Subject: Survey aircraft for our site crews

We inspect mines, pipelines and power stations, and build our own field equipment. Multicopters run out of battery long before the end of a pipeline, and few sites have a runway. We need a VTOL fixed-wing surveillance drone with a stabilised camera, about 50 a year.

It should fly for one hour at about 70 km/h with a 1.0 kg sensor box on board. The box has four M4 screws, 126 mm apart across the aircraft and 100 mm along it. Our chargers and energy records are built round 21.6 V packs and a mean cruise draw of 420 W; please keep to both. The camera must see from level to straight down, and to both sides.

Our landing mats are 2.7 m square, and the assembled aircraft must stand within one. It travels in a van, so no piece may exceed 1.4 m. Without the sensor box it may weigh 12.5 kg at most. Two people with hand tools should have it ready in 15 minutes, and change its batteries in five. One simple action must make every drive dead before anyone handles it.

It works outdoors in dry weather and lands on rough ground, at up to 1.5 m/s when level.

We aim at a build cost of €9,000 each. One-off tooling for the whole aircraft must stay under €10,000, because we expect to change details every year.

Our workshop turns, mills, welds, cuts and bends sheet, routs wood and foam, prints plastics and lays up composites by hand. Regular suppliers cover castings, mouldings, extrusions, springs, gears, rubber, tube, surface treatment, circuit boards and catalogue parts.

Please send us a design that we can build from.

## Design

**1. What must be lifted, and for how long**

At the limits the aircraft weighs 12.5 + 1.0 = 13.5 kg, or 132 N. I size for hover at that weight, a 3 g pull-up, a 1.5 m/s touchdown and a stalled servo.

An hour at 420 W takes 420 Wh. Hover draws about 100 A (an estimate), so two minutes take 100 × 21.6 / 30 = 72 Wh. Two 13.5 Ah packs hold 2 × 13.5 × 21.6 = 583 Wh, which covers both.

**2. Separate drives for climbing and cruising**

A multicopter would draw some 2.2 kW for the whole hour, about four times what these packs hold. Tilting rotors would save a motor, but every tilt joint would carry thrust and power leads, and one stuck joint loses the aircraft. I choose four fixed lift rotors and one cruise propeller. The cruise propeller goes on the nose, since at the rear it would meet the tail tube. The price is that the camera looks through it when it looks ahead.

**3. Rotors placed round the balance point**

The 457 mm lift propellers stand 350 mm to each side, 395 mm ahead of the wing spar and 525 mm behind it. Their middle is 65 mm behind the spar, so the aircraft must balance near there. Further forward, the front discs would close on the cruise disc, which they clear by about 31 mm.

With the balance 56 mm behind the spar, a front rotor carries 132 × (525 − 56) / 920 / 2 = 34 N. I estimate 51 N at full power, to be tested on a stand. The motor gives 68 A × 0.0177 = 1.2 N m at its peak. Hover needs about 1.2 × 34 / 51 = 0.8 N m, against 1.0 rated.

The booms are 25 × 23 mm carbon tube. Beside the wire slot, the weakest section, full thrust gives 51 N × 384 mm / 260 mm³ = 75 MPa.

**4. A wing without moulds**

The mat limits the span. At 2.42 m the wing has about 0.72 m², and 13.5 kg at 70 km/h needs a lift coefficient of 132 / (230 Pa × 0.72) = 0.8. A Clark Y wing of this size stalls at about 1.2, or 57 km/h, which leaves a margin.

Moulded shells would be smooth and light, but their moulds would use up the tooling money and resist yearly changes. I take routed foam cores under hand-laid glass and epoxy, with carbon tube spars. The foam must be of 35 kg/m³, because heavier foam moves the balance aft.

In a 3 g pull-up the half-wing bends its root with 3 × 66 N × 0.50 m = 99 N m. The 19.85 × 16 mm carbon joiner then sees 99,000 / 444 = 223 MPa. At the 2° droop, an aluminium joiner sees about 51,000 / 348 = 147 MPa, and yields at 240. Carbon tube bears some 500 MPa if most of its fibres run lengthwise, which the orders for all the tubes must state. Boom ribs threaded on the main and rear spars pass the rotors' loads into both.

**5. A printed pod**

A laminated pod would need moulds too. Nylon powder printing needs none, and builds ribs, rails, bosses and lapped joints into the 1.5 mm shell. The pod is 166 × 160 mm and comes in four sections.

**6. Batteries under the wing, loaded from above**

The packs weigh 2.7 kg and belong near the balance point, but the wing joiner passes over that place. A belly door would mean lifting the aircraft at every change. So the packs are strapped to a plywood tray outside, lowered through a hatch ahead of the wing, and slid 205 mm aft in rails. Left under the hatch, they would shift the balance 2.7 × 205 / 13.5 = 41 mm forward. A lock with two M4 screws holds the tray.

**7. A tail that comes off**

The stabiliser has about 0.18 m². At a lift coefficient of 0.8 it makes 230 × 0.18 × 0.8 = 33 N, some 0.95 m behind the pod. The 30 × 28 mm tail tube then sees 31,000 / 639 = 49 MPa where it leaves the pod, and about 60 MPa beside the first lock screw's hole. The skid meets the ground together with the feet, and that blow may bend the tube harder; it has to be worked out with the new legs. Two M5 screws draw the tube into a vee in the pod, and a key sets its roll.

The elevator needs the most servo torque. Full dynamic pressure on it gives 230 Pa × 0.54 m × 0.075 m × 0.038 m = 0.35 N m, against 0.5 rated. Arm and horn are both 22 mm long, so the torque passes one to one. A stall at 1.0 N m puts 45 N on the rod, and bonded nylon blocks spread it from the hinge shanks into the foam and glass.

**8. Camera and legs**

Three hollow-shaft motors turn the camera in pan, roll and pitch. Taking 0.3 kg at 50 mm from the pan axis, reaching 90°/s in 0.1 s needs 0.00075 × 15.7 = 0.012 N m, against 0.04 rated. Pegs stop every axis at both ends. Four soft dampers carry the head.

Four 8 mm rods spring by about 1 mm per 14 N each. A touchdown at 1.5 m/s holds 15 J, which gives about 360 N on each foot, or 11 g. The front rods are glass fibre, so that they yield like the longer carbon rear ones.

**9. Power and leads**

Each pack has its own 125 A fuse and its own loop in one arming plug. Pulling the plug parts both packs from the board and all the drives. The lift speed controllers sit in the open air on the pylons. Wing leads meet in floating blind-mate sockets, and phase leads run inside the booms. The tail's lead has a slack loop that lets its plug come out with the tube.

**Making, at 50 a year**

- Nylon powder printing: pod, hatches, pylons, tail mount, boom and break ribs, leg bracket, hinge blocks, tail fittings, terminal guard and gimbal frames. It allows hollows that no cutter reaches.
- ASA filament printing: boom clamps, servo cradles and lids, avionics deck, tray lock. Each has a flat face to print from.
- Routed foam: wing, tail and control surfaces. Pockets open to one side where possible.
- Laser-cut plywood: frames, tray, root and tip ribs, and sheets under the glass.
- 6061 aluminium: milled motor mounts, caps and camera cover; laser-cut motor and propeller plates; bent droop joiners.
- Laser-cut laminate horns and rubber grip pad, bent stainless pushrods, etched boards.
- Bought: carbon and glass rods and tubes, glass cloth, motors, propellers, controllers, servos, packs, radio, camera, connectors, dampers, spacers and fasteners.

**Assembly and service**

1. Set inserts and nuts; bond frames and pod sections; fit the cruise drive.
2. Fit the power board, legs and gimbal.
3. Build the tail on its tube and lock it in the pod.
4. Build each wing with its pylon and boom, slide it on the joiner and fit its one M5 bolt.
5. Screw on the belly hatch with the flight controller, then the sensor box's four spacers.
6. Load and lock the battery tray, plug in, and close the hatch.
7. Check the balance, fit the propellers, and put the arming plug in last.

With the packs out and the sensor box off, the belly hatch gives access to the power board.

**Check against the brief**

The model that follows lacks the arming plug's new place and the stronger legs and skid asked for below. These hold up its release, as do the costing and the tests of the propeller stop and the current limit.

- 50 a year: met; no process needs a dedicated mould.
- 2.7 m mat: met, 2.42 × 2.17 m.
- Pieces under 1.4 m: met; the tail is longest at 1.25 m, if the lift propellers are off or turned across their booms.
- 12.5 kg without sensor box: met on the estimate of 10.6 kg. Cables may add half a kilogram, and the stronger legs some more, so every aircraft is weighed.
- One hour with 1.0 kg: the energy suffices, with 420 + 72 = 492 Wh of 583, until the packs have aged to 84%; to be tested.
- 420 W and 70 km/h: to be tested in flight.
- 21.6 V: met.
- Sensor box: met, with four M4 inserts at 126 × 100 mm. Screwed straight to the pod, the box would meet the belly hatch's screw heads, which stand 7.5 mm below the inserts, and cover its vents. So it hangs on four 20 mm steel spacers, 16 mm below the hatch. Please tell us the box's height: from the spacers to the ground there are 112 mm, and only 112 − 26 = 86 mm in a touchdown at 1.5 m/s.
- Camera view: the travel is met, +20° to −90° in pitch and 160° to each side under control. Straight ahead, the propeller crosses the picture. Can you accept that, as it leaves the picture when the camera pans aside? There the front lift propellers hang only some 110 mm above the lens, and may show at the top of a level picture; to be checked with the camera fitted.
- Ready in 15 minutes, batteries in five: to be tested.
- One action to make it dead: not yet met. The arming plug does it, but a hand reaching it from the side passes some 85 mm behind a front propeller's disc. It must move clear of all propellers; its new place has to be worked out.
- Dry outdoor use: to be tested in dust; the aircraft is not sealed against rain.
- Landing at 1.5 m/s: not yet met, as the legs have no safe margin; the new ones are to be tested. If the feet slide freely, the glass rods see about 760 MPa and the carbon rods about 1,150 MPa, both close to their strength. The legs then give by about 26 mm, which leaves the camera some 20 mm above the ground, so a stone can strike it. The legs must become thicker and longer, and the tail skid deeper, which will cost weight. Thicker rods pass on a harder blow, so their sizes have to be worked out together with the leg bracket and the pod.
- €9,000 each and €10,000 tooling: not costed; both have to be worked out from suppliers' prices and your workshop's hours before release. Printed shells and routed cores keep the tooling low.

Three more points stay open. The balance must lie 50 to 65 mm behind the spar. The cruise propeller clears the ground by only 48 mm, so a hard tail-first landing can break a blade. The flight controller therefore stops it before each touchdown, with the speed controller's brake on, so that no turning blade strikes; this is to be tested. A stopped blade can still strike, so the longer legs must also raise the nose. The power board carries full-power peaks for about half a minute only. After 15 seconds above 150 A, the flight controller therefore cuts the draw to 150 A. It takes this from the cruise motor first, so that the aircraft stays up. Hover at about 100 A and the cruise motor at 45 A take 145 A together, but on packs run down to 17.6 V hover alone needs 100 × 21.6 / 17.6 = 123 A, and both need 168 A. Whether the board carries 150 A for the whole two minutes is to be tested.

design.py (build123d, millimetres) builds the pieces and their assembly, and ends with product, the parts list, where each made piece names the folder of its shop programs. Its other words: bodies: what moves as one, the first standing still; joins: how the copies of a body hold; joints: a tree, each at 0 in the pose drawn; stops: copies that meet at the end of a range; loops: pins that close a linkage; cables: drawn only; order: each copy with the way it comes from, and how far; show: about six seconds of the product at work; yearly: how many are made in a year; spec: the ratings, loads, sizes and flows of such a product; drives: what moves each axis; tools: tool points with their payload; balances: it walks, flies, swims or balances. Part 1 of 5:

FILE: design.py
import math
from collections import namedtuple
from functools import cache

from build123d import *


# ---------------------------------------------------------------- stance
# Pod and wings are drawn from the spar and the wing's flat underside; the tail is drawn from the floor.
WING_HEIGHT, STANCE = 240, 3
AIR = Location((0, 0, WING_HEIGHT), (STANCE, 0, 0))
SIDES = (1, -1)  # right, left
BOND = 0.1  # play of a bonded seat, on the diameter
PRINT_PLAY = 0.4  # play of a printed seat, on the diameter
CUT_PLAY = 0.3  # play of a laser-cut hole, on the diameter
LEAD_IN = 0.6  # chamfer at the mouth of a seat
PLY, FIREWALL_PLY, VENEER = 3, 6, 1

# ---------------------------------------------------------------- wing
# The cores are extruded polystyrene foam of 35 kg/m3 under glass cloth and epoxy, laid by hand at 45 degrees: the closed skin takes the twist
GLASS, ROOT_GLASS = 0.1, 0.2  # one layer of cloth; two on the inner panels, which carry the booms
LEADING_EDGE, ROOT_CHORD = 95, 315
NOSE_TOP = ((0, 3.3), (0, 7.6), (13, 11), (30, 11))  # Clark Y, 11% thick: control points in per cent of the chord
BACK_TOP = ((30, 11), (55, 11), (100, 0.5))
NOSE_BOTTOM = ((15, 0), (0, 0), (0, 3.3))
POD_HALF = 83
ROOT_X = POD_HALF + PLY
BREAK_X, BREAK_HALF, DROOP = 400, 8, 2
RIB_PROUD, BREAK_TAIL, ROOT_TAPE = 0.6, (-228, -196, 6), 57  # break and tip ribs stand over the skin; y from, y to, thickness
OUTER_ROWS = ((BREAK_HALF, ROOT_CHORD), (515, 288), (807, 250))  # from the break, chord
SPAR_D, SPAR_BORE, SPAR_Z, SPAR_END = 22, 20, 14, 660
JOINER_D, JOINER_BORE, JOINER_LENGTH, JOINER_PLUG = 19.85, 16, 670, 3  # ground to slide in the spars; rubber plugs take up the end play
DROOP_WALL, DROOP_IN, DROOP_OUT, DROOP_RADIUS = 1.5, 62, 120, 100
DROOP_LEG, DROOP_COLLAR, DROOP_PIN = 19.8, 5, (3, 30)  # the legs are ground for a glue line; the cross pin sets their depth and roll
REAR_SPAR, REAR_SPAR_D, REAR_SPAR_BORE, REAR_SPAR_X, REAR_SPAR_SLOT = (-112, 8), 10, 8, (71, 398), (12, 10.3)  # from the pod to the break rib
PEG, PEG_D, PEG_LENGTH = (-160, 7), 7, 14  # sets the outer panel's incidence
BOOM_RIB_W, BOOM_RIB_WEB, BOOM_RIB_FLANGE, BOOM_RIB_BOSS = 12, 2.4, 1.5, 10
BOOM_RIB_STEPS = (((-140, 44), 15), ((-84, 44), 23), ((-24, 44), 28))  # span in y, top
# Bays lighten the cores: x from, x to, depth of the front, middle and rear row
INNER_ROWS, INNER_BAYS = ((17, 40), (-78, -18), (-132, -84)), ((104, 206, 27, 24, 15), (214, 316, 27, 24, 15))
OUTER_BAY_ROWS = ((17, 36), (-66, -18), (-110, -72))
OUTER_BAYS = ((20, 136, 27, 24, 18), (144, 244, 26, 23, 17), (330, 466, 26, 22, 15), (474, 610, 24, 19, 12), (618, 740, 23, 16, 9))
BAY_R = 7
SHEET_Y, SKIN_Y, SKIN_END, SKIN_R = (-142, 46), (-116, 44), 752, 12  # plywood let into the underside
CONDUIT_Y, CONDUIT_W, CONDUIT_DEPTH = -46, 34, 18
GROOVE_W, GROOVE_DEPTH = 14, 15  # conduit of the outer panel
LEAD_BAY = ((205, 262), (-84, -39), 17)  # the servo's lead crosses from the conduit to its cradle: x, y, depth
PLUG_Z, PLUG_W, PLUG_H, PLUG_LENGTH, PLUG_NOSE, PLUG_FLANGE = 11, 32, 13, 16, 8, 1.2
SOCKET_SET, SOCKET_FLOAT = 1.5, 1.5  # the socket lies back from the pod's side, and floats in a rubber sleeve
SOCKET_X = POD_HALF - SOCKET_SET - PLUG_LENGTH
WING_BOLT, WING_BOLT_HOLE, WING_TAB = (-110, -14), 6.5, (30, 26)
PITOT_X, PITOT_D, PITOT_Z, PITOT_TIP = 200, 6, -24, 125
RIB_WINDOWS = (((22, 5), (62, 5), (78, 8), (78, 17), (55, 26), (22, 29)), ((-28, 6), (-28, 26), (-85, 21), (-85, 6)))

# ---------------------------------------------------------------- control surfaces
# Each has a hinge frame: x along the hinge, y ahead, -z on the side of its servo.
AILERON_AT, AILERON_SWEEP, AILERON_HALF = (312, -147, 6), 2, 200
HINGE_GAP, END_GAP, NOTCH_R, BEVEL, BEVEL_LAND = 0.6, 2, 2.5, 28, 1
HINGE_SHANK, HINGE_KNUCKLE, HINGE_FIXED, HINGE_MOVING, HINGE_ROOM, HINGE_ROOM_DEPTH = 3, 5, 20, 20, 7, 4
AILERON_HINGES, ELEVATOR_HINGES, RUDDER_HINGES = (-160, 25, 160), (-230, -100, 100, 230), (-105, 0, 115)
# Each shank is bonded into the rib of a nylon block, whose plate lies flush under the glass. In the tail the ribs reach both skins.
BLOCK_W, BLOCK_Y, BLOCK_T, BLOCK_BORE = 30, (6.5, 23), 1, 3.3
BLOCK_RIB_W, BLOCK_RIB_Y, AILERON_RIB = 7, (6.5, 18.5), 8.5
FIN_STRIP, HORN_PAD = 2.5, (16, (-42, -12))  # in fin and rudder one strip joins the three ribs; the rudder's has a pad round the horn
ARM, ARM_T, PUSHROD, ROD_D, ROD_OFFSET, ROD_END, ROD_BEND, EYE_D = 22, 2.5, 85, 3, 7.5, 4.5, 4.5, 3.1
HORN_T, HORN_TAB, HORN_TOP, HORN_NECK, HORN_SLOT, HORN_SLOT_DEPTH = 2, (-34, -8), -1.2, -12, 2.2, 6
HORN_PLATE = ((-28, 15.5), 40, 5)  # spreads the horn's load over the skin: fore and aft of the slot's middle, width, corners
SERVO_X, SERVO_Y, SERVO_W = (-38, -8), (-10, 30), 20  # 40 x 20 servo, from the arm's hub
LUG_X, LUG_Y = (-16.5, -14), (-14, 34)
GROMMET_X, GROMMET_Y, LEAD_Y, LEAD_WAY = (-36, -30), -15, -13, 9  # the lead leaves the servo's short end; each of its ways passes its plug
LUG_HOLES = [(y, z) for y in LUG_Y for z in (-5, 5)]  # the standard servo's 48 x 10
CRADLE_X, CRADLE_Y, CRADLE_R, POCKET_END = -58, (-21, 41), 5, 14  # the pocket leaves room for a hex key
PLUG_BAY_X, PLUG_BAY_Y = (-54.5, -42.5), (-17, 38)  # in the cradle, beside the servo: holds its plug and the slack of the leads
LID_T, LID_END, LID_SCREWS = 1.2, -36, [(-40.5, y) for y in (-2, 32)]  # the lid carries the socket, and draws it out of the bay
SERVO_SOCKET, SERVO_PLUG, SERVO_PLUG_IN = (10.5, 18, 4), (8, 14, 2.6), 8  # three pins at 2.54
SERVO_SOCKET_AT = sum(PLUG_BAY_X) / 2, 8  # its mouth
AILERON_RISE, TAIL_RISE = 5, -6  # servo shaft above the hinge
AILERON_HORN, ELEVATOR_HORN, RUDDER_HORN = 0, 78, 41

# ---------------------------------------------------------------- lift booms
BOOM_X, BOOM_Z, BOOM_D, BOOM_BORE = 350, -30, 25, 23
FRONT_ROTOR_Y, REAR_ROTOR_Y = 395, -525
ROTOR_CENTRE = (FRONT_ROTOR_Y + REAR_ROTOR_Y) / 2
PYLON_ROWS = ((-256, 14, -16), (-222, 23, -1), (-205, 24, 0), (48, 24, 0), (92, 17, -6))  # y, half width, top
PYLON_HALF, PYLON_WALL, PYLON_FLOOR, PYLON_FRAME = PYLON_ROWS[2][1], 1.6, -15.5, 10
PYLON_MOUTH, PYLON_MOUTH_Y, PYLON_ROOM_Y, LEAD_Z = 14.5, (-200, 44), (-234, 88), -9
CLAMP_Y, CLAMP_X, CLAMP_LENGTH, CLAMP_EAR, CLAMP_WALL = (32, -130), 18.5, 24, 13, 4
CLAMP_GAP = 1.5  # the ears stand off the pylon, so that the bolts draw the boom tight; 0.3 N m each
LINER_T, LINER_SQUEEZE = 1, 0.2  # rubber in the clamps grips the boom without crushing it
ESC, ESC_EAR, ESC_HOLES = (26, 54, 12), 2, ((9, 31), (-9, -31))
ESC_Y, ESC_Z, ESC_WINDOW = (-13, -79), -15, (51, 9, -7.8)  # on the pylon's outer flank, in the open air; the leads leave their backs
WIRE_SLOT, WIRE_SLOT_Y = (10, 40), (64, -162)
WIRE_LIP, WIRE_LIP_Z, WIRE_LIP_PLAY = (12, 42), -21, 0.2  # lines the boom's slot, so that no lead chafes on carbon, and keys the boom
MOUNT_D, MOUNT_T, MOUNT_HALF, MOUNT_NECK, MOUNT_EDGE = 62, 6, 20, 7, 0.8
SADDLE_Y, SADDLE_START, SADDLE_HALF, SADDLE_DEPTH, SADDLE_EDGE, WIRE_WAY_Y = (36, 62), 33, 13.5, 17, 4, 26
CAP_X, CAP_Y, CAP_GAP, CAP_EAR, CAP_WALL, CAP_FILLET = 16.5, (42, 56), 0.5, 5, 3, 6.5
MOUNT_BORE, MOUNT_SINK, MOUNT_VENT, MOUNT_VENT_R = 10, (6.5, 3), 6, 20
MOUNT_PIN, MOUNT_PIN_Y = (3, 6), sum(CAP_Y) / 2  # stands in a hole of the boom: sets the motor upright and keeps it on
BOOM_LENGTH = FRONT_ROTOR_Y - REAR_ROTOR_Y - 2 * SADDLE_Y[0]

# ---------------------------------------------------------------- motors and propellers
Motor = namedtuple("Motor", "bell core stack length circle")
LIFT, CRUISE = Motor(59, 52, 12, 36, 25), Motor(50, 41, 20, 50, 30)  # 5212 and 4120, four M3 on the circle
BASE_T, SHAFT_D, TEETH, POLES, BEARING = 6, 6, 12, 14, (13, 5)  # 686 bearings
Propeller = namedtuple("Propeller", "radius pitch chord hub thick bore")
LIFT_PROP, CRUISE_PROP = Propeller(228.6, 155, 42, 30, 8, 4), Propeller(203.2, 254, 36, 30, 12, 8)  # 18 x 6.1 and 16 x 10 inch
BLADE = ((0.045, 0.4, 5, 0.1), (0.17, 0.7, 5, 0.65), (0.32, 1, 4.5, 1), (0.5, 0.95, 3.5, 1), (0.7, 0.76, 2.6, 1), (0.87, 0.52, 1.8, 1), (1, 0.2, 1.2, 1))  # shares of radius and chord, thickness, share of the twist
PROP_HOLES, PLATE_D, PLATE_T = 12, 24, 3  # two M3, 12 apart
Rotor = namedtuple("Rotor", "name x y hand angle")  # hand 1 turns anticlockwise from above
ROTORS = (Rotor("front right rotor", BOOM_X, FRONT_ROTOR_Y, 1, 48), Rotor("front left rotor", -BOOM_X, FRONT_ROTOR_Y, -1, 28),
          Rotor("rear left rotor", -BOOM_X, REAR_ROTOR_Y, 1, 22), Rotor("rear right rotor", BOOM_X, REAR_ROTOR_Y, -1, 136))
THRUST_Z, CRUISE_ANGLE = -20, 40

# ---------------------------------------------------------------- pod
POD_TOP, POD_BOTTOM, POD_R, WALL = 56, -104, 26, 1.5
POD = (POD_HALF, POD_TOP, POD_BOTTOM, POD_R)
REAR_SEAM, MID_SEAM, NOSE_SEAM, LAP, SHOULDER = -215, 38, 378, 10, 3
TAIL_ROWS = ((-225, *POD), (-270, 79, 55, -98, 26), (-330, 64, 52, -75, 25), (-398, 43, 48, -40, 22))  # y, half width, top, bottom, radius
NOSE_ROWS = ((430, *POD), (465, 83, 56, -101, 27), (495, 79, 50, -92, 30), (525, 62, 33, -74, 32), (545, 34, 13, -53, 30))
NOSE_WALLS, MOTOR_FACE_T, END_WALL = (WALL, WALL, 2, 3, 4), 8, 2.5
NOSE_Y = NOSE_ROWS[-1][0]
NOSE_WIRE, NOSE_INLET = (-17, THRUST_Z), (36, -72, 14)
MOTOR_PLATE, MOTOR_PLATE_CIRCLE, NOSE_MOUTH = (66, 3), 57, 45  # the plate takes the cruise motor's screws and heat off the nylon
LEAD_BUSH, LEAD_BUSH_BORE, LEAD_BUSH_RIM = 9, 7.2, 0.8  # keeps the cruise motor's leads off the plate's edge
FIREWALL_Y, NOSE_GAP, NOSE_BOSS = NOSE_SEAM + FIREWALL_PLY, 0.5, (11, 18)  # the nose is screwed to the firewall
NOSE_SCREWS = [(x, z) for x in (-70, 70) for z in (-64, 24)]
HATCH_HALF, HATCH_Y, HATCH_T, HATCH_R, HATCH_GAP = 66, (114, 346), 3, 6, 0.4
OPENING_HALF, OPENING_Y, LEDGE_T, HATCH_RIB = 54, (126, 334), 3.5, 11
MAGNET, MAGNET_AT = (8, 2), [(x, y) for x in (-30, 30) for y in (120, 340)]
SCOOP_X, SCOOP_W, SCOOP_DEPTH = -56, 30, 15  # in the left shoulder: a finger gets under the hatch's edge
TAPE_T, MID_TAPE, NOSE_TAPE = 0.25, (10, 62, 37), (348, 408, -78)  # y from, y to, lower edge
ROOT_BEAD, NOSE_RIM = (3, 3), (412, 1.5)  # height and width; where the nose steps up ahead of its tape, and how far
PUCK_Y, PUCK_D, PUCK_H, PUCK_STEM = -193, 76, 15, 10
BELLY_HALF, BELLY_Y, BELLY_LAP, BELLY_T, BELLY_HOLE = 48, (-194, 4), (8, 15), 2, 4
BELLY_SCREWS = [(side * x, y) for side in SIDES for x, y in ((40, -202), (28, 12))]  # they fit one way round only
FRAME_RIM, TRAY_Z, TRAY_HALF, TRAY_RIBS, TRAY_FLANGE = 13, -88, 53, (56, 100, 140, 256, 320), 14
CROSSBAR_Z, FUSE, FUSE_X, FUSE_HOLES, FUSE_POLES, FUSE_EAR = (4, 26), (66, 22, 18), 36, 56, 30, 3  # a MIDI fuse for each pack
# The packs lie under the wing's joiner, where they balance the aircraft amid its lift rotors.
# Strapped on their tray, they drop through the hatch, slide aft in two rails to the rails' closed ends, and are locked there
PACK, PACK_Y, PAD_T, STRAP, STRAP_SPAN = (46, 198, 82), 25, 1, (25, 1.2), 100  # 2 x 9 upright 21700 cells under their protection board
PACK_Z, PACK_FRONT, PACK_REAR = TRAY_Z + PLY + PAD_T, PACK_Y + PACK[1] / 2, PACK_Y - PACK[1] / 2
PACK_PLUG, PACK_PLUG_Y, PACK_SOCKET, PACK_LOOP = (14, 30, 26), 81, 8, (16, 60, 1.5)  # on top: the socket at the hatch's end, and a webbing handle that lies flat
PACK_STOP, PACK_STOP_TAB, PACK_STOP_X = (88, 14), 16, 34
TRAY_Y, TRAY_R, TRAY_TRAVEL = (PACK_REAR - PLY, PACK_FRONT), 2, 205
RAIL_X, RAIL_T, RAIL_PLAY, RAIL_FLARE = 49, 2, 0.6, (4, 1)  # inner edge, walls, play beside and over the tray, lead-in
RIB_HALF, RIB_Z, CENTRE_RIB = 58, TRAY_Z - RAIL_T, 20  # the rails lie on the floor's ribs, so that the straps pass over these
TRAY_LOCK, TRAY_LOCK_SLOT, TRAY_SCREWS = (26, 12), 6.5, [(side * 38, TRAY_RIBS[2]) for side in SIDES]  # pushed against the packs, then screwed down
RADIO, RADIO_Y, RADIO_Z = (70, 55, 16), 175, -25  # on the left wall, beside the tray's way
ARMING, ARMING_AT, ARMING_PITCH = (34, 17, 22), (80, -36), 7  # loop plug in the left wall; the leads leave its socket upward
ANTENNA_AT, ANTENNA_RAKE, ANTENNA_LENGTH, ANTENNA_D = (104, -58), 42, 172, 7
LEG_D, LEG_SOCKET, LEG_BOSS, FOOT_WALL = 8, 45, 18, 1.5
REAR_LEG = (62, 190, 135), (121, 1)  # top and foot, from the floor
FRONT_LEG = (8, 220, 135), (148, 227)  # straight out to the side, well behind the camera; of glass fibre, to spring as the long rear leg does
# The leg bracket is an H that touches the pod with four pads only, each bolted through a rib
BRACKET_X, BRACKET_Y, BRACKET_T, BRACKET_GAP, BRACKET_R = 64, TRAY_RIBS[1::2], 12, 1.5, 7
BRACKET_PLAN = ((52, 205), (59, 160), (56, 92), (72, 92), (79, 144), (72, 212), (72, 264), (56, 264), (56, 223))  # its right half
BRACKET_KEEL = ((90, BRACKET_T), (108, BRACKET_T), (146, 29), (190, 25), (224, 22), (248, BRACKET_T), (266, BRACKET_T))  # y, depth
BRACKET_WEB, BRACKET_ARCH = 8, (12, 31, 36)  # over each socket; between the front two: width, depth, radius
BRACKET_SCREWS = [(side * BRACKET_X, y) for side in SIDES for y in BRACKET_Y]
BRACKET_RIB, BRACKET_BOSS, BRACKET_FLOOR = 5.5, 15, 5  # the pod's two ribs there are boxes, whose walls hold the nuts: wall, pad, floor under a nut
PAYLOAD_GRID, PAYLOAD_Z = (126, 100), -102  # four spot-faced M4 inserts round the middle of the lift rotors; the payload hangs on spacers, clear of the belly's vents
PAYLOAD_SPACER = (7, 20, 6, 10)  # flats, length, stud, depth of the tapped end
TUBE_D, TUBE_BORE, TUBE_Y, TAIL_Z = 30, 28, (-1190, -300), 208
LOCK_Y, LOCK_DEPTH, TUBE_PLAY, TUBE_KEY = (-380, -318), 24, 0.8, (4, 5)  # two screws draw the tube down into a vee; a key sets its roll
TUBE_INSERT_Y, TUBE_NUT_Z, PLUG_PLAY = (-398, -307), -9, 0.3  # carries the nuts inside the tube, and keeps it round
TAIL_SOCKET, TAIL_SOCKET_Z, TAIL_SOCKET_WEB, TAIL_LEAD_PLUG = (16, 9, 14), 3, 4, (8, 12)  # in the tube's mouth; the plug's nose and grip

# ---------------------------------------------------------------- boards
BOARD_T, BOARD_R, BOARD_HOLE, BOSS_D, VOLTS = 1.6, 3, 3.2, 9, 21.6
LIFT_AMPS, CRUISE_AMPS, SERVO_AMPS = 68, 45, 2.5  # the most that each draws
# The power board hangs face down on two arches over the packs; with these out, its terminals and plugs are reached through the belly hatch
POWER_BOARD, POWER_Y, POWER_Z, POWER_HOLES, POWER_ARCH = (92, 116), -84, 45, (84, 106), (4, 7)
TERMINALS = {"cruise plus": (-32.5, 48, 90), "right pack": (-19.5, 48, 90), "right arming": (-6.5, 48, 90), "left arming": (6.5, 48, 90),
             "left pack": (19.5, 48, 90), "cruise minus": (32.5, 48, 90), "right plus": (-13, 20, 180), "right minus": (-13, 4, 180),
             "left plus": (13, 20, 0), "left minus": (13, 4, 0)}  # place on the board, and the way that the lug points
TERMINAL, TERMINAL_THREAD, TERMINAL_PIN, TERMINAL_HOLE, TERMINAL_PITCH = (10, 8), 7, 1.5, 1.48, 2.54  # square pins whose corners cut into the plating, drawn round
TERMINAL_PINS = [(i * TERMINAL_PITCH / 2, j * TERMINAL_PITCH / 2) for i in (-3, -1, 1, 3) for j in (-3, -1, 1, 3)]
LUG_T, LUG_BARREL, LUG_LENGTH = 1, 7, 20
GUARD_H, GUARD_WALL, GUARD_PLAY, GUARD_LIFT, GUARD_BOSS = 17, 2.2, 0.8, 5, 7  # walls part the poles, and a channel keeps each lug from turning
POWER_PLUGS = {"controller": (0, -51), "radio": (30, -51), "gimbal": (-30, -51)}
CONTROLLER, CONTROLLER_Y, CONTROLLER_HOLES = (88, 70), -153, (80, 62)
CONTROLLER_PLUGS = {"power": (0, 28), "left wing": (-39, 0), "right wing": (39, 8), "tail": (0, -30), "puck": (-23, -30),
                    "radio": (-27, 30), "gimbal": (22, -30), "cruise": (27, 30)}
DAMPER, DAMPER_Z, DAMPER_GRID, DECK_T, DECK_BOSS = (12, 10), -97, (56, 48), 2.4, 6  # soft bellows: the deck swings at 28 Hz, far under the rotors' 80
DECK_Z = DAMPER_Z + DAMPER[1]
CONTROLLER_Z = DECK_Z + DECK_T + DECK_BOSS

# ---------------------------------------------------------------- gimbal
# It is drawn from the point where roll and pitch axis meet. Each axis passes through the centre of mass of what it turns.
PAN_Y, PAN_BACK, YOKE_TOP, ARM_BACK, PITCH_FACE, GIMBAL_T = 342, 16, 50, -42, 30, 4
GIMBAL_MOTOR, GIMBAL_BORE, GIMBAL_CIRCLE = (35, 18), 7, 19  # 2804, four M2.5
GIMBAL_DAMPERS, GIMBAL_WAY = (48, 44), 9  # it hangs on four dampers, and swings at 25 Hz
MAST_D, MAST_BORE, MAST_H, MAST_HOLE = 14, 11.6, 74, 24  # stands free through the pod's floor; the cores twist over its whole length
BOOT_IN, BOOT_OUT, GIMBAL_LEAD = 8, 12, 4.5  # the boot holds the lead in the mast's top
GIMBAL_SOCKET, GIMBAL_FLANGE, GIMBAL_PLUG, GIMBAL_NOSE = (14, 12), 2, 18, (10, 8)  # the plug is reached through the top hatch
SHELF_X, SHELF_Z, SHELF_W, SHELF_T = -56, -51, 24, 3  # on the pod's left wall, for the socket
PAN_FACE, ROLL_FACE = YOKE_TOP + GIMBAL_MOTOR[1], ARM_BACK - GIMBAL_MOTOR[1]
GIMBAL_Y, GIMBAL_Z = PAN_Y + PAN_BACK, POD_BOTTOM - DAMPER[1] - GIMBAL_T - PAN_FACE
YOKE_WAY_Z, ARM_WAY_Y = 40, -32  # where the leads pass
STOP_D, STOP_R, STOP_LENGTH, STOP_ANGLE = 6, 23, 11, 15  # two pegs meet when their centres are that angle apart
BARREL_D, BARREL_X, BARREL_WALL, WINDOW_D, WINDOW_Y = 52, (-28, 12), 1.8, 24, 28
CAMERA_X, CAMERA_Y, CAMERA_H, CAMERA_THREAD = (BARREL_X[0], 2), (-18, 8), 28, 7
CAMERA_SCREWS, COVER_SCREWS = ((0, 8), (0, -8)), ((0, 20), (0, -20))
COVER_T, COVER_FINS, COVER_FIN, COVER_SLOT, COVER_BEVEL = 2, 6, (1.5, 10), 6, 6  # the camera lies on it in thermal paste, about 25 K over still air; the bevel clears the yoke in roll
LENS_X, LENS = sum(CAMERA_X) / 2, (18, 13)

# ---------------------------------------------------------------- tail
TAIL_T, TAIL_EDGE, TAIL_WEDGE = 16, 2, 76  # thickness, trailing edge, length of the rear wedge
TAIL_THROUGH = TAIL_T + 0.3  # depth of a pocket that goes right through
FIN_EDGE = ((-928, 212, 48), (-972, 297, 44), (-1016, 382, 36), (-1062, 471, 26), (-1100, 524, 19), (-1148, 559, 14), (-1196, 575, 12), (-1240, 580, 11))  # y, z, length of the nose
FAN_Y = -1330
FIN_TRAIL, FIN_ROOT, FIN_TENON = ((-1256, 240), (-1223, 578)), ((-1177, 238), (-952, 261)), (-1150, -1010, 226)
FIN_SPAR_Y, FIN_SPAR_TOP, FIN_SPAR_D, FIN_SPAR_BORE = -1122, 480, 8, 6  # one carbon tube from the skid through the tail tube into the fin
RUDDER_AT, RUDDER_HALF = (0, -1178, 383), 143
VENTRAL_EDGE = ((-941, 195, 44), (-966, 143, 40), (-993, 89, 34), (-1024, 40, 26), (-1062, 10, 18), (-1115, -4, 12), (-1190, -10, 12))
VENTRAL_TRAIL, VENTRAL_ROOT, VENTRAL_TENON = ((-1178, 0), (-1194, 170)), 168, (-1150, -1005, 190)
SKID_T, SKID_Y = 4, (-1160, -1078)
STAB_HALF, STAB_APEX, STAB_TIP, STAB_TRAIL, STAB_NOSE = 335, -1187, -1363, -1548, (80, 42)
STAB_FRONT, STAB_SPAR, TAIL_SPAR, FORK_GAP = -1196, (-1440, 290), 8, 0.2  # square carbon tube
KEEL, KEEL_BORE, KEEL_Y, TAIL_PLUG_Y = 12, 10, (-1432, -1132), -1113  # square carbon tube from a plug in the tail tube to a tee on the spar
TEE, TEE_R = ((32, -1448), (32, -1430), (11, -1408)), 3  # its right half
STAB_SPAR_Z, STAB_LEAD_X, FIN_LEAD_X = TAIL_Z + (TAIL_SPAR - KEEL) / 2, 10, -2
ELEVATOR_Y, ELEVATOR_HALF = -1472, 270
SLEEVE_ROWS = ((-914, 17), (-924, 18), (-1190, 18), (-1260, 15.5), (-1287, 14), (-1294, 10))  # y, radius
SLEEVE_RELIEF = ((-1090, -950), 32)  # between the two bonded lands
BAND_HALF, BAND_NOSE, BAND_Y, BAND_BLEND = 10, 46, (-1176, -948), 6

# ---------------------------------------------------------------- standard parts
CAP_HEAD = {2.5: (4.5, 2), 3: (5.5, 2.5), 4: (7, 3), 5: (8.5, 4)}  # ISO 4762: head, key
PAN_HEAD = {2.2: (4.2, 1.8, 1.7), 2.9: (5.5, 2.4, 2.3)}  # tapping screws: head, its height, pilot
CLEAR = {2.2: 2.5, 2.5: 2.9, 2.9: 3.2, 3: 3.4, 4: 4.5, 5: 5.5}
INSERT = {3: 4, 4: 6, 5: 7}  # heat-set inserts, length by thread; the hole is 1 wider than the thread
WASHER = {3: (3.2, 7, 0.5), 4: (4.3, 9, 0.8), 5: (5.3, 10, 1), 8: (8.4, 16, 1.6)}  # ISO 7089
LOCK_NUT = (8, 4.7, 1.5)  # ISO 7040 M5: flats, height, collar
DRILL_POINT = math.tan(math.radians(90 - 118 / 2))
CUT = dict(mode=Mode.SUBTRACT)


# ================================================================ planes and sketches
def at_x(x):
    """Sketch in (y, z); an extrusion runs toward the right."""
    return Plane.YZ.offset(x)


def at_y(y):
    """Sketch in (x, z); an extrusion runs aft."""
    return Plane.XZ.offset(-y)


def at_z(z):
    return Plane.XY.offset(z)


def on(place, plane):
    return Plane(place * plane.location)


def patch(plane, u, v, radius=0):
    """A rectangle over the spans u and v."""
    with BuildSketch(plane) as sketch:
        with Locations((sum(u) / 2, sum(v) / 2)):
            size = abs(u[1] - u[0]), abs(v[1] - v[0])
            RectangleRounded(*size, radius) if radius else Rectangle(*size)
    return sketch.sketch


def spots(plane, centres, d):
    with BuildSketch(plane) as sketch:
        with Locations(*centres):
            Circle(d / 2)
    return sketch.sketch


def slots(plane, centres, length, width, angle=0):
    with BuildSketch(plane) as sketch:
        with Locations(*centres):
            SlotOverall(length, width, rotation=angle)
    return sketch.sketch


def outline(plane, corners, radius=0):
    with BuildSketch(plane) as sketch:
        with BuildLine():
            Polyline(*corners, close=True)
        make_face()
        if radius:
            fillet(sketch.vertices(), radius)
    return sketch.sketch


def span(size, centre=0):
    return centre - size / 2, centre + size / 2


def grid(size, centre=(0, 0)):
    return [(x, y) for x in span(size[0], centre[0]) for y in span(size[1], centre[1])]


def both_sides(half):
    """The corners of a symmetric outline, from those of its right half."""
    return [*half, *[(-u, v) for u, v in half[::-1]]]


def ring_of(d, count=4, start=45):
    return [(d / 2 * math.cos(a), d / 2 * math.sin(a)) for a in (math.radians(start + k * 360 / count) for k in range(count))]


def turned(profile):
    """A half section in (radius, z), to be revolved about z."""
    return outline(Plane.XZ, profile)


O = [(0, 0)]


def mirrored(right):
    with BuildPart() as left:
        mirror(right, about=Plane.YZ)
    return left.part


def glassed(core, outside, *openings):
    """The cloth that lies between a core and its finished outside."""
    with BuildPart() as glass:
        add(outside)
        for room in (*openings, core):
            add(room, **CUT)
    return glass.part


def prism(sketch, depth):
    """So far to each side of the sketch."""
    with BuildPart() as room:
        extrude(sketch, depth, both=True)
    return room.part


def lead_ins(plane, centres, d):
    """Chamfers at the mouths of bores that lie behind the plane."""
    with BuildPart() as cones:
        with Locations(*[plane.location * Pos(*at, -LEAD_IN) for at in centres]):
            Cone(d / 2 - LEAD_IN, d / 2 + LEAD_IN, 2 * LEAD_IN)
    return cones.part


def insert_seats(plane, centres, d):
    """Room for heat-set inserts and the screws' tips, behind the plane."""
    with BuildPart() as room:
        extrude(spots(plane, centres, d + 1), -INSERT[d])
        extrude(spots(plane, centres, d + 0.4), -INSERT[d] - 3)
        add(lead_ins(plane, centres, d + 0.4))
    return room.part


# ================================================================ places
def outer_frame(side):
    return Pos(side * BREAK_X, 0, SPAR_Z) * Rot(0, side * DROOP, 0) * Pos(0, 0, -SPAR_Z)


def aileron_frame(side):
    return Location((side * AILERON_AT[0], *AILERON_AT[1:]), (0, 0, side * AILERON_SWEEP))


def servo_frame(hinge, horn, rise):
    return hinge * Pos(horn, math.sqrt(PUSHROD ** 2 - rise ** 2), rise)


AILERON, ELEVATOR = aileron_frame(1), Pos(0, ELEVATOR_Y, TAIL_Z)
RUDDER = Plane(RUDDER_AT, x_dir=(0, 0, -1), z_dir=(1, 0, 0)).location
FLIP = {1: Location(), -1: Rot(0, 180, 0)}
AILERON_SERVO = servo_frame(AILERON, AILERON_HORN, AILERON_RISE)
ELEVATOR_SERVO = servo_frame(ELEVATOR, ELEVATOR_HORN, TAIL_RISE)
RUDDER_SERVO = servo_frame(RUDDER, RUDDER_HORN, TAIL_RISE)
TUBE = AIR.inverse() * Pos(0, 0, TAIL_Z)  # the tail tube's axis, as the pod sees it
GIMBAL = AIR * Pos(0, GIMBAL_Y, GIMBAL_Z)
BOOM_RIB_X = span(2 * CLAMP_X, BOOM_X)
BOLT_AT = [(x, y) for x in BOOM_RIB_X for y in CLAMP_Y]
STAB_LEAD_Y, FIN_LEAD_Y = ELEVATOR_SERVO.position.Y + LEAD_Y, RUDDER_SERVO.position.Y + LEAD_Y
DOWN, ALONG_X, ALONG_Y = Rot(0, 180, 0), {side: Rot(0, 90 * side, 0) for side in SIDES}, Rot(-90, 0, 0)  # where a piece's z then points


def leg_run(top, foot):
    return Vector(*foot, LEG_D / 2 + FOOT_WALL) - Vector(top)


def leg_frame(side, top, foot):
    """From the leg's upper end, z toward the centre of its foot."""
    run = leg_run(top, foot)
    return Plane((side * top[0], *top[1:]), z_dir=(side * run.X, run.Y, run.Z)).location


LEGS = [leg_frame(side, *leg) for leg in (REAR_LEG, FRONT_LEG) for side in SIDES]
LEG_LENGTHS = [round(leg_run(*leg).length, 1) for leg in (REAR_LEG, FRONT_LEG) for side in SIDES]


# ================================================================ hinges and servo pockets
# grown: what the glass adds to each face of a core
def notch(hinge, u, grown=0):
    """The cut-out for a control surface that spans u."""
    return patch(on(hinge, at_z(0)), (u[0] - END_GAP + grown, u[1] + END_GAP - grown), (-150, HINGE_GAP - grown), NOTCH_R - grown)


def bevelled(hinge, half, grown=0):
    """All that a control surface may fill: bevelled toward its hinge, so that it can swing."""
    front, land = grown - HINGE_GAP, BEVEL_LAND / 2 + grown / 2
    top = [(front, land), (front - 20 * math.tan(math.radians(BEVEL)), land + 20), (-150, land + 20)]
    with BuildPart() as room:
        extrude(outline(on(hinge, at_x(0)), top + [(y, -z) for y, z in top[::-1]]), half + grown, both=True)
    return room.part


def hinge_seats(hinge, stations, depth):
    """Drilled seats of the hinge points: ahead of the hinge, or behind it if depth is negative."""
    r, room, deep = (HINGE_SHANK + BOND) / 2, HINGE_ROOM / 2, abs(depth) + 1
    half = [(0, 0), (room, 0), (room, HINGE_ROOM_DEPTH), (r, HINGE_ROOM_DEPTH + (room - r) * DRILL_POINT), (r, deep), (0, deep + r * DRILL_POINT)]
    with BuildPart() as seats:
        for x in stations:
            seat = hinge * Location((x, 0, 0), (-math.copysign(90, depth), 0, 0))
            revolve(outline(on(seat, Plane.XZ), half), Axis(seat))
    return seats.part


def servo_pocket(servo, hand=1, play=PRINT_PLAY / 2):
    """On the pocket's floor; the pocket opens toward -z."""
    return patch(on(servo, at_z(SERVO_W / 2)), (hand * (CRADLE_X - play), hand * POCKET_END), (CRADLE_Y[0] - play, CRADLE_Y[1] + play), CRADLE_R)


def horn_face(surface, hinge, horn):
    """The face that carries the horn, from the middle of its slot; x points ahead."""
    under = Axis((hinge * Pos(horn, sum(HORN_TAB) / 2, -30)).position, Plane(hinge).z_dir)
    point, normal = surface.find_intersection_points(under)[0]
    ahead = Plane(hinge).y_dir
    return Plane(point, x_dir=ahead - normal * ahead.dot(normal), z_dir=normal)


def horn_slot(surface, hinge, horn):
    return slots(horn_face(surface, hinge, horn), O, HORN_TAB[1] - HORN_TAB[0] + 4, HORN_SLOT)


def block_face(hinge, half):
    """A flat face on the servo's side, so far from the hinge; z points into the core."""
    return on(hinge, at_z(-half))


def wedge_face(surface, hinge, horn):
    """The same on a control surface that thins from both sides."""
    face, axes = horn_face(surface, hinge, horn), Plane(hinge)
    normal = face.z_dir
    return Plane(axes.origin + normal * (face.origin - axes.origin).dot(normal), x_dir=axes.x_dir - normal * axes.x_dir.dot(normal), z_dir=-normal)


def block_pockets(face, stations, way, rib, strip=0, play=PRINT_PLAY):
    """Name, outline and depth for the hinge blocks ahead of a hinge (way 1) or behind it (way -1). strip: the depth of one plate for all of them."""
    seat = lambda x, y: patch(face, (x[0] - play / 2, x[1] + play / 2), (way * (y[0] - play / 2), way * (y[1] + play / 2)), NOTCH_R)
    plates = [(min(stations) - BLOCK_W / 2, max(stations) + BLOCK_W / 2)] if strip else [span(BLOCK_W, x) for x in stations]
    return [*[("recess for a hinge plate", seat(x, BLOCK_Y), strip or BLOCK_T) for x in plates],
            *[("seat of a hinge rib", seat(span(BLOCK_RIB_W, x), BLOCK_RIB_Y), rib) for x in stations]]


def hinge_block(pockets, hinge, stations, core=None):
    """Fills the pockets as far as the core's outside, and is bored for the shanks."""
    with BuildPart() as block:
        for _, seat, depth in pockets:
            extrude(seat, depth)
        if core:
            add(core, mode=Mode.INTERSECT)
        extrude(spots(on(hinge, at_y(0)), [(x, 0) for x in stations], BLOCK_BORE), BLOCK_RIB_Y[1] + 2, both=True, **CUT)
    return block.part


def make_hinge_block(half, rib):
    """For a flat face, drawn from its hinge"""
    return hinge_block(block_pockets(block_face(Location(), half), [0], 1, rib, play=0), Location(), [0])


def panel_laminate(blank, hinge, stations, servo, hand=1):
    """Over a fixed panel, open at its hinges and its servo."""
    with BuildPart() as pocket:
        extrude(servo_pocket(servo, hand, 0.5), -30)
    return glassed(blank(), blank(GLASS), pocket.part, hinge_seats(hinge, stations, HINGE_FIXED))


def surface_laminate(blank, hinge, stations, horn):
    """Right round a control surface, which it makes a closed tube."""
    return glassed(blank(), blank(GLASS), prism(horn_slot(blank(), hinge, horn), 1), hinge_seats(hinge, stations, -HINGE_MOVING))


# ================================================================ wing
def wing_section(plane, chord, grown=0):
    def sized(points, up):
        return [(LEADING_EDGE - chord * x / 100 + grown * ((x == 0) - (x == 100)), chord * z / 100 + grown * up * ((x, z) != NOSE_TOP[0])) for x, z in points]

    nose, back, chin = sized(NOSE_TOP, 1), sized(BACK_TOP, 1), sized(NOSE_BOTTOM, -1)
    with BuildSketch(plane) as sketch:
        with BuildLine():
            Bezier(*nose)
            Bezier(*back)
            Polyline(back[-1], *sized([(100, 0)], -1), chin[0])
            Bezier(*chin)
        make_face()
    return sketch.sketch


@cache
def inner_skin():
    with BuildPart() as skin:
        extrude(wing_section(at_x(ROOT_X), ROOT_CHORD), BREAK_X - BREAK_HALF - ROOT_X)
    return skin.part


@cache
def outer_skin(grown=0):
    with BuildPart() as skin:
        loft([wing_section(at_x(x), chord, grown) for x, chord in OUTER_ROWS], ruled=True)
    return skin.part


@cache
def outer_blank(grown=0):
    with BuildPart() as blank:
        add(outer_skin(grown))
        extrude(notch(AILERON, span(2 * AILERON_HALF), grown), 30, both=True, **CUT)
    return blank.part


def spar_channel(start, end):
    """Open below, round above, and closed as a ball mill leaves it."""
    r = (SPAR_D + BOND) / 2
    with BuildPart() as room:
        extrude(slots(at_z(-1), [((start + end) / 2, 0)], end - start + 2 * r, 2 * r), SPAR_Z + 1)
        extrude(spots(at_x(start), [(0, SPAR_Z)], 2 * r), end - start)
        with Locations((end, 0, SPAR_Z)):
            Sphere(r, rotation=(0, 90, 0))
    return room.part


def bays(rows, table):
    return [("bay", patch(at_z(0), bay[:2], row, BAY_R), depth) for bay in table for row, depth in zip(rows, bay[2:])]


def boom_rib_steps(stations, play=0):
    """Outline and top of each step of the ribs."""
    return [(slots(at_z(0), [(x, sum(y) / 2) for x in stations], y[1] - y[0] + play, BOOM_RIB_W + play, 90), top) for y, top in BOOM_RIB_STEPS]


def inner_pockets():
    """Each pocket's name, outline and depth."""
    through = (ROOT_X - 30, BREAK_X + 30)
    return [("recess for the plywood", patch(at_z(0), through, SHEET_Y, SKIN_R), VENEER), *bays(INNER_ROWS, INNER_BAYS),
            ("conduit", patch(at_z(0), through, span(CONDUIT_W, CONDUIT_Y), BAY_R), CONDUIT_DEPTH),
            *[("seat of a boom rib", *step) for step in boom_rib_steps(BOOM_RIB_X, PRINT_PLAY)],
            ("groove for the rear spar", patch(at_z(0), through, span(REAR_SPAR_D + BOND, REAR_SPAR[0]), 4.5), REAR_SPAR[1] + (REAR_SPAR_D + BOND) / 2)]


def aileron_blocks(way):
    return block_pockets(block_face(AILERON, AILERON_AT[2]), AILERON_HINGES, way, AILERON_RIB)


def outer_pockets():
    return [("recess for the plywood", patch(at_z(0), (-30, SKIN_END), SKIN_Y, SKIN_R), VENEER), *bays(OUTER_BAY_ROWS, OUTER_BAYS),
            ("conduit", patch(at_z(0), (-30, LEAD_BAY[0][0]), span(GROOVE_W, CONDUIT_Y), 5), GROOVE_DEPTH),
            ("bay for the servo's lead", patch(at_z(0), *LEAD_BAY[:2], BAY_R), LEAD_BAY[2]), *aileron_blocks(1)]


@cache
def make_right_inner_wing():
    with BuildPart() as wing:
        add(inner_skin())
        for _, pocket, depth in inner_pockets():
            extrude(pocket, depth, **CUT)
        add(spar_channel(0, BREAK_X + 30), **CUT)
    return wing.part


def make_left_inner_wing():
    return mirrored(make_right_inner_wing())


def lead_slot(plane):
    """Where the leads leave the wing for the pylon."""
    return patch(plane, span(2 * CLAMP_X - BOOM_RIB_W - 2, BOOM_X), span(CONDUIT_W + 2, CONDUIT_Y), 4)


@cache
def make_right_inner_laminate():
    """It laps over the root rib, and so hands the booms' twist to the spars' two seats in the pod."""
    with BuildPart() as glass:
        extrude(wing_section(at_x(POD_HALF), ROOT_CHORD, ROOT_GLASS), BREAK_X - BREAK_HALF - POD_HALF)
        extrude(wing_section(at_x(POD_HALF), ROOT_CHORD), BREAK_X, **CUT)
        extrude(patch(at_z(0), (0, ROOT_X + 0.5), span(WING_TAB[0] + 1, WING_BOLT[0])), -1, **CUT)
        extrude(spots(at_z(0), BOLT_AT, CLEAR[4]), -1, **CUT)
        extrude(lead_slot(at_z(0)), -1, **CUT)
    return glass.part


def make_left_inner_laminate():
    return mirrored(make_right_inner_laminate())


def make_root_tape():
    with BuildPart() as tape:
        extrude(wing_section(at_x(0), ROOT_CHORD, ROOT_GLASS + TAPE_T), ROOT_TAPE)
        extrude(wing_section(at_x(0), ROOT_CHORD, ROOT_GLASS), ROOT_TAPE, **CUT)
        extrude(patch(at_x(0), MID_TAPE[:2], (SPAR_Z, POD_TOP)), ROOT_TAPE, mode=Mode.INTERSECT)
    return tape.part


@cache
def make_right_outer_wing():
    with BuildPart() as wing:
        add(outer_blank())
        for _, pocket, depth in outer_pockets():
            extrude(pocket, depth, **CUT)
        add(spar_channel(-30, SPAR_END), **CUT)
        extrude(servo_pocket(AILERON_SERVO), -30, **CUT)
        add(hinge_seats(AILERON, AILERON_HINGES, HINGE_FIXED), **CUT)
        extrude(spots(at_x(BREAK_HALF), [PEG], PEG_D + BOND), PEG_LENGTH + 1, **CUT)
    return wing.part


def make_left_outer_wing():
    return mirrored(make_right_outer_wing())


@cache
def make_right_outer_laminate():
    return panel_laminate(outer_blank, AILERON, AILERON_HINGES, AILERON_SERVO)


def make_left_outer_laminate():
    with BuildPart() as glass:
        add(mirrored(make_right_outer_laminate()))
        extrude(spots(at_z(0), [(-PITOT_X, CONDUIT_Y)], PITOT_D), -1, **CUT)
    return glass.part


@cache
def aileron_skin(grown=0):
    with BuildPart() as skin:
        add(outer_skin(grown))
        add(bevelled(AILERON, AILERON_HALF, grown), mode=Mode.INTERSECT)
    return skin.part


@cache
def make_right_aileron():
    with BuildPart() as aileron:
        add(aileron_skin())
        for _, pocket, depth in aileron_blocks(-1):
            extrude(pocket, depth, **CUT)
        add(hinge_seats(AILERON, AILERON_HINGES, -HINGE_MOVING), **CUT)
        extrude(horn_slot(aileron_skin(), AILERON, AILERON_HORN), -(AILERON_AT[2] + HORN_TOP), **CUT)
    return aileron.part


def make_left_aileron():
    return mirrored(make_right_aileron())


@cache
def make_right_aileron_laminate():
    return surface_laminate(aileron_skin, AILERON, AILERON_HINGES, AILERON_HORN)


def make_left_aileron_laminate():
    return mirrored(make_right_aileron_laminate())


def make_tip_rib():
    with BuildPart() as rib:
        extrude(wing_section(at_x(0), OUTER_ROWS[-1][1], RIB_PROUD), PLY)
    return rib.part


def make_root_rib():
    with BuildPart() as rib:
        extrude(wing_section(at_x(0), ROOT_CHORD), PLY)
        extrude(patch(at_x(0), span(WING_TAB[0], WING_BOLT[0]), (-WING_TAB[1], 12), 10), PLY)
        extrude(spots(at_x(0), [(0, SPAR_Z)], SPAR_D + CUT_PLAY), PLY, **CUT)
        extrude(spots(at_x(0), [REAR_SPAR], REAR_SPAR_D + CUT_PLAY), PLY, **CUT)
        extrude(spots(at_x(0), [WING_BOLT], WING_BOLT_HOLE), PLY, **CUT)
        extrude(patch(at_x(0), span(PLUG_W + CUT_PLAY, CONDUIT_Y), span(PLUG_H + CUT_PLAY, PLUG_Z), 2), PLY, **CUT)
    return rib.part

@cache
def make_right_break_rib():
    """The red rib that sets the droop between the inner and the outer panel."""
    faces = at_x(BREAK_X - BREAK_HALF), on(outer_frame(1), at_x(BREAK_HALF))
    rear, front, thick = BREAK_TAIL
    with BuildPart() as rib:
        loft([wing_section(face, ROOT_CHORD, RIB_PROUD) for face in faces], ruled=True)
        loft([slots(face, [((rear + front) / 2, thick / 2 - 1)], front - rear, thick) for face in faces], ruled=True)
        extrude(spots(faces[1], [PEG], PEG_D), PEG_LENGTH, taper=1)  # peg, spar seats, pin slot and windows
        extrude(spots(at_x(BREAK_X), [(0, SPAR_Z)], SPAR_BORE + 0.8), 2 * BREAK_HALF, both=True, **CUT)
        extrude(spots(faces[0], [REAR_SPAR], REAR_SPAR_D + PRINT_PLAY), REAR_SPAR_X[1] - BREAK_X + BREAK_HALF + 1, **CUT)
        extrude(patch(at_x(BREAK_X - DROOP_PIN[0] / 2), span(DROOP_PIN[1] + 1), span(DROOP_PIN[0] + 0.2, SPAR_Z)), 2 * BREAK_HALF, **CUT)
        for window in RIB_WINDOWS:
            extrude(outline(at_x(BREAK_X), window, 1.5), 2 * BREAK_HALF, both=True, **CUT)
    return rib.part


def make_left_break_rib():
    return mirrored(make_right_break_rib())


def make_boom_rib():
    """Threaded on both spars, right over one row of the pylon's bolts"""
    spars, bolts = (((0, SPAR_Z), SPAR_D), (REAR_SPAR, REAR_SPAR_D)), [(0, y) for y in CLAMP_Y]
    window = lambda rim: patch(at_x(0), span(CONDUIT_W + 2 * rim, CONDUIT_Y), span(PLUG_H + 2 * rim, PLUG_Z), 3 + rim)
    with BuildPart() as hollow:
        for (rear, _), top in BOOM_RIB_STEPS:
            between = max(rear, CLAMP_Y[1]) + BOOM_RIB_W / 2, CLAMP_Y[0] - BOOM_RIB_W / 2
            extrude(patch(at_x(0), between, (VENEER + BOOM_RIB_FLANGE, top - BOOM_RIB_FLANGE)), BOOM_RIB_W, both=True)
        for at, d in spars:
            extrude(spots(at_x(0), [at], d + 4), BOOM_RIB_W, both=True, **CUT)
        extrude(window(2.8), BOOM_RIB_W, both=True, **CUT)
        extrude(patch(at_z(0), span(BOOM_RIB_WEB), SHEET_Y), POD_TOP, **CUT)
    with BuildPart() as rib:
        for step, top in boom_rib_steps([0]):
            extrude(step, top)
        split(bisect_by=at_z(VENEER))
        extrude(spots(at_z(0), bolts, BOOM_RIB_BOSS), VENEER)
        add(hollow.part, **CUT)
        for at, d in spars:
            extrude(spots(at_x(0), [at], d + PRINT_PLAY), BOOM_RIB_W, both=True, **CUT)
        extrude(window(0), BOOM_RIB_W, both=True, **CUT)
        add(insert_seats(belly(0), from_below(bolts), 4), **CUT)
    return rib.part


def make_load_sheet():
    """Closes the inner panel, and ties the boom ribs to its skin"""
    face = at_z(-VENEER / 2)
    with BuildPart() as sheet:
        extrude(patch(face, (ROOT_X, BREAK_X - BREAK_HALF), (SHEET_Y[0] + 0.2, SHEET_Y[1] - 0.2)), VENEER)
        extrude(spots(face, BOLT_AT, BOOM_RIB_BOSS + PRINT_PLAY), VENEER, **CUT)
        extrude(lead_slot(face), VENEER, **CUT)
    return sheet.part


def make_wing_skin():
    """Closes the outer panel under its spar"""
    with BuildPart() as skin:
        extrude(patch(at_z(-VENEER / 2), (-30, SKIN_END - 0.2), (SKIN_Y[0] + 0.2, SKIN_Y[1] - 0.2), SKIN_R), VENEER)
        split(bisect_by=at_x(BREAK_HALF))
        extrude(servo_pocket(AILERON_SERVO, play=0.5), -40, **CUT)
        extrude(spots(at_z(-VENEER / 2), [(PITOT_X, CONDUIT_Y)], PITOT_D), VENEER, **CUT)
    return skin.part


def make_droop_joiner():
    outward = Vector(1, 0, 0).rotate(Axis.Y, DROOP)
    with BuildPart() as joiner:
        with BuildLine() as path:
            FilletPolyline((-DROOP_IN, 0, 0), (0, 0, 0), outward * DROOP_OUT, radius=DROOP_RADIUS)
        with BuildSketch(at_x(-DROOP_IN)):
            Circle(SPAR_BORE / 2)
            Circle(SPAR_BORE / 2 - DROOP_WALL, **CUT)
        sweep(path=path.wire())
        chamfer([face.outer_wire().edge() for face in joiner.faces().filter_by(GeomType.PLANE)], LEAD_IN)
        for start, length in ((at_x(-DROOP_COLLAR), -DROOP_IN), (on(Rot(0, DROOP, 0), at_x(DROOP_COLLAR)), DROOP_OUT)):
            with BuildSketch(start):
                Circle(SPAR_D / 2)
                Circle(DROOP_LEG / 2, **CUT)
            extrude(amount=length, **CUT)
        extrude(spots(at_y(0), O, DROOP_PIN[0]), SPAR_D, both=True, **CUT)
    return joiner.part


def make_tube(d, bore, length):
    """Bought carbon tube or rod, along z."""
    with BuildPart() as tube:
        extrude(spots(Plane.XY, O, d), length)
        chamfer(tube.edges().filter_by(GeomType.CIRCLE), LEAD_IN if d - bore > 2 else LEAD_IN / 2)
        if bore:
            extrude(spots(Plane.XY, O, bore), length, **CUT)
    return tube.part


def make_joiner_plug():
    grip, head = JOINER_BORE / 2 + 0.15, SPAR_BORE / 2 - 0.3
    with BuildPart() as plug:
        revolve(turned([(0, JOINER_PLUG), (head - 0.3, JOINER_PLUG), (head, JOINER_PLUG - 1), (head, 0), (grip, 0), (grip, -9), (grip - 1, -10), (5, -10), (5, 0), (0, 0)]), Axis.Z)
    return plug.part


def plug_section(plane, rim=0, at=(0, 0)):
    return patch(plane, span(PLUG_W + 2 * rim, at[0]), span(PLUG_H + 2 * rim, at[1]), max(2 + rim, 1.5))


def make_wing_plug():
    """Its flange bears on the root rib; its tapered nose finds the socket"""
    with BuildPart() as plug:
        extrude(plug_section(at_x(0)), PLUG_LENGTH)
        extrude(plug_section(at_x(0), 1), -PLUG_FLANGE)
        extrude(plug_section(at_x(0), -2), -PLUG_FLANGE - PLUG_NOSE)
        chamfer(plug.edges().group_by(Axis.X)[0], 1.2)
    return plug.part


def make_wing_socket():
    with BuildPart() as socket:
        extrude(plug_section(at_x(-SOCKET_SET)), -PLUG_LENGTH)
        extrude(plug_section(at_x(-SOCKET_SET), -1.7), -PLUG_NOSE - 0.5, **CUT)
        chamfer(socket.faces().sort_by(Axis.X)[-1].inner_wires()[0].edges(), LEAD_IN)
    return socket.part


def make_socket_sleeve():
    with BuildPart() as sleeve:
        extrude(plug_section(at_x(-SOCKET_SET), SOCKET_FLOAT), -PLUG_LENGTH)
        extrude(plug_section(at_x(-SOCKET_SET)), -PLUG_LENGTH, **CUT)
    return sleeve.part


def make_pitot():
    with BuildPart() as probe:
        extrude(slots(at_z(0), [(0, CONDUIT_Y + 15)], 60, 16, 90), -3)
        extrude(slots(at_z(0), [(0, CONDUIT_Y + 15)], 30, PITOT_D + 2, 90), PITOT_Z - PITOT_D / 2 - 1)
        extrude(spots(at_y(PITOT_TIP), [(0, PITOT_Z)], PITOT_D), PITOT_TIP - CONDUIT_Y - 15)
        extrude(spots(at_y(PITOT_TIP), [(0, PITOT_Z)], 2), 20, **CUT)
    return probe.part


# ================================================================ servos and linkages
def make_servo():
    with BuildPart() as servo:
        extrude(patch(at_x(SERVO_X[0]), SERVO_Y, span(SERVO_W - 0.2), 1.5), SERVO_X[1] - SERVO_X[0])
        extrude(patch(at_x(LUG_X[0]), (LUG_Y[0] - 3.5, LUG_Y[1] + 3.5), span(SERVO_W - 2), 1.5), LUG_X[1] - LUG_X[0])
        extrude(slots(at_x(SERVO_X[1]), [(5, 0)], 24, 14), 2.5)
        extrude(patch(at_x(GROMMET_X[0]), (GROMMET_Y, 0), span(6), 1), GROMMET_X[1] - GROMMET_X[0])
        extrude(spots(at_x(LUG_X[0]), LUG_HOLES, 4), LUG_X[1] - LUG_X[0], **CUT)
        extrude(spots(at_x(SERVO_X[1] + 2.5), O, 6), -8, **CUT)
    return servo.part


def make_servo_arm():
    """The output shaft with its 25-tooth spline, and the arm on it."""
    with BuildPart() as arm:
        with BuildSketch(at_x(-ARM_T / 2)):
            Circle(5)
            with Locations((0, -ARM / 2)):
                SlotCenterToCenter(ARM, 8, rotation=90)
            with Locations((0, -ARM)):
                Circle(EYE_D / 2, **CUT)
        extrude(amount=ARM_T)
        extrude(spots(at_x(0), O, 9), SERVO_X[1] + 2.6)
        extrude(spots(at_x(0), O, 5.9), SERVO_X[1] - 5)
        extrude(spots(at_x(ARM_T / 2), O, 5.5), 1.5)
    return arm.part
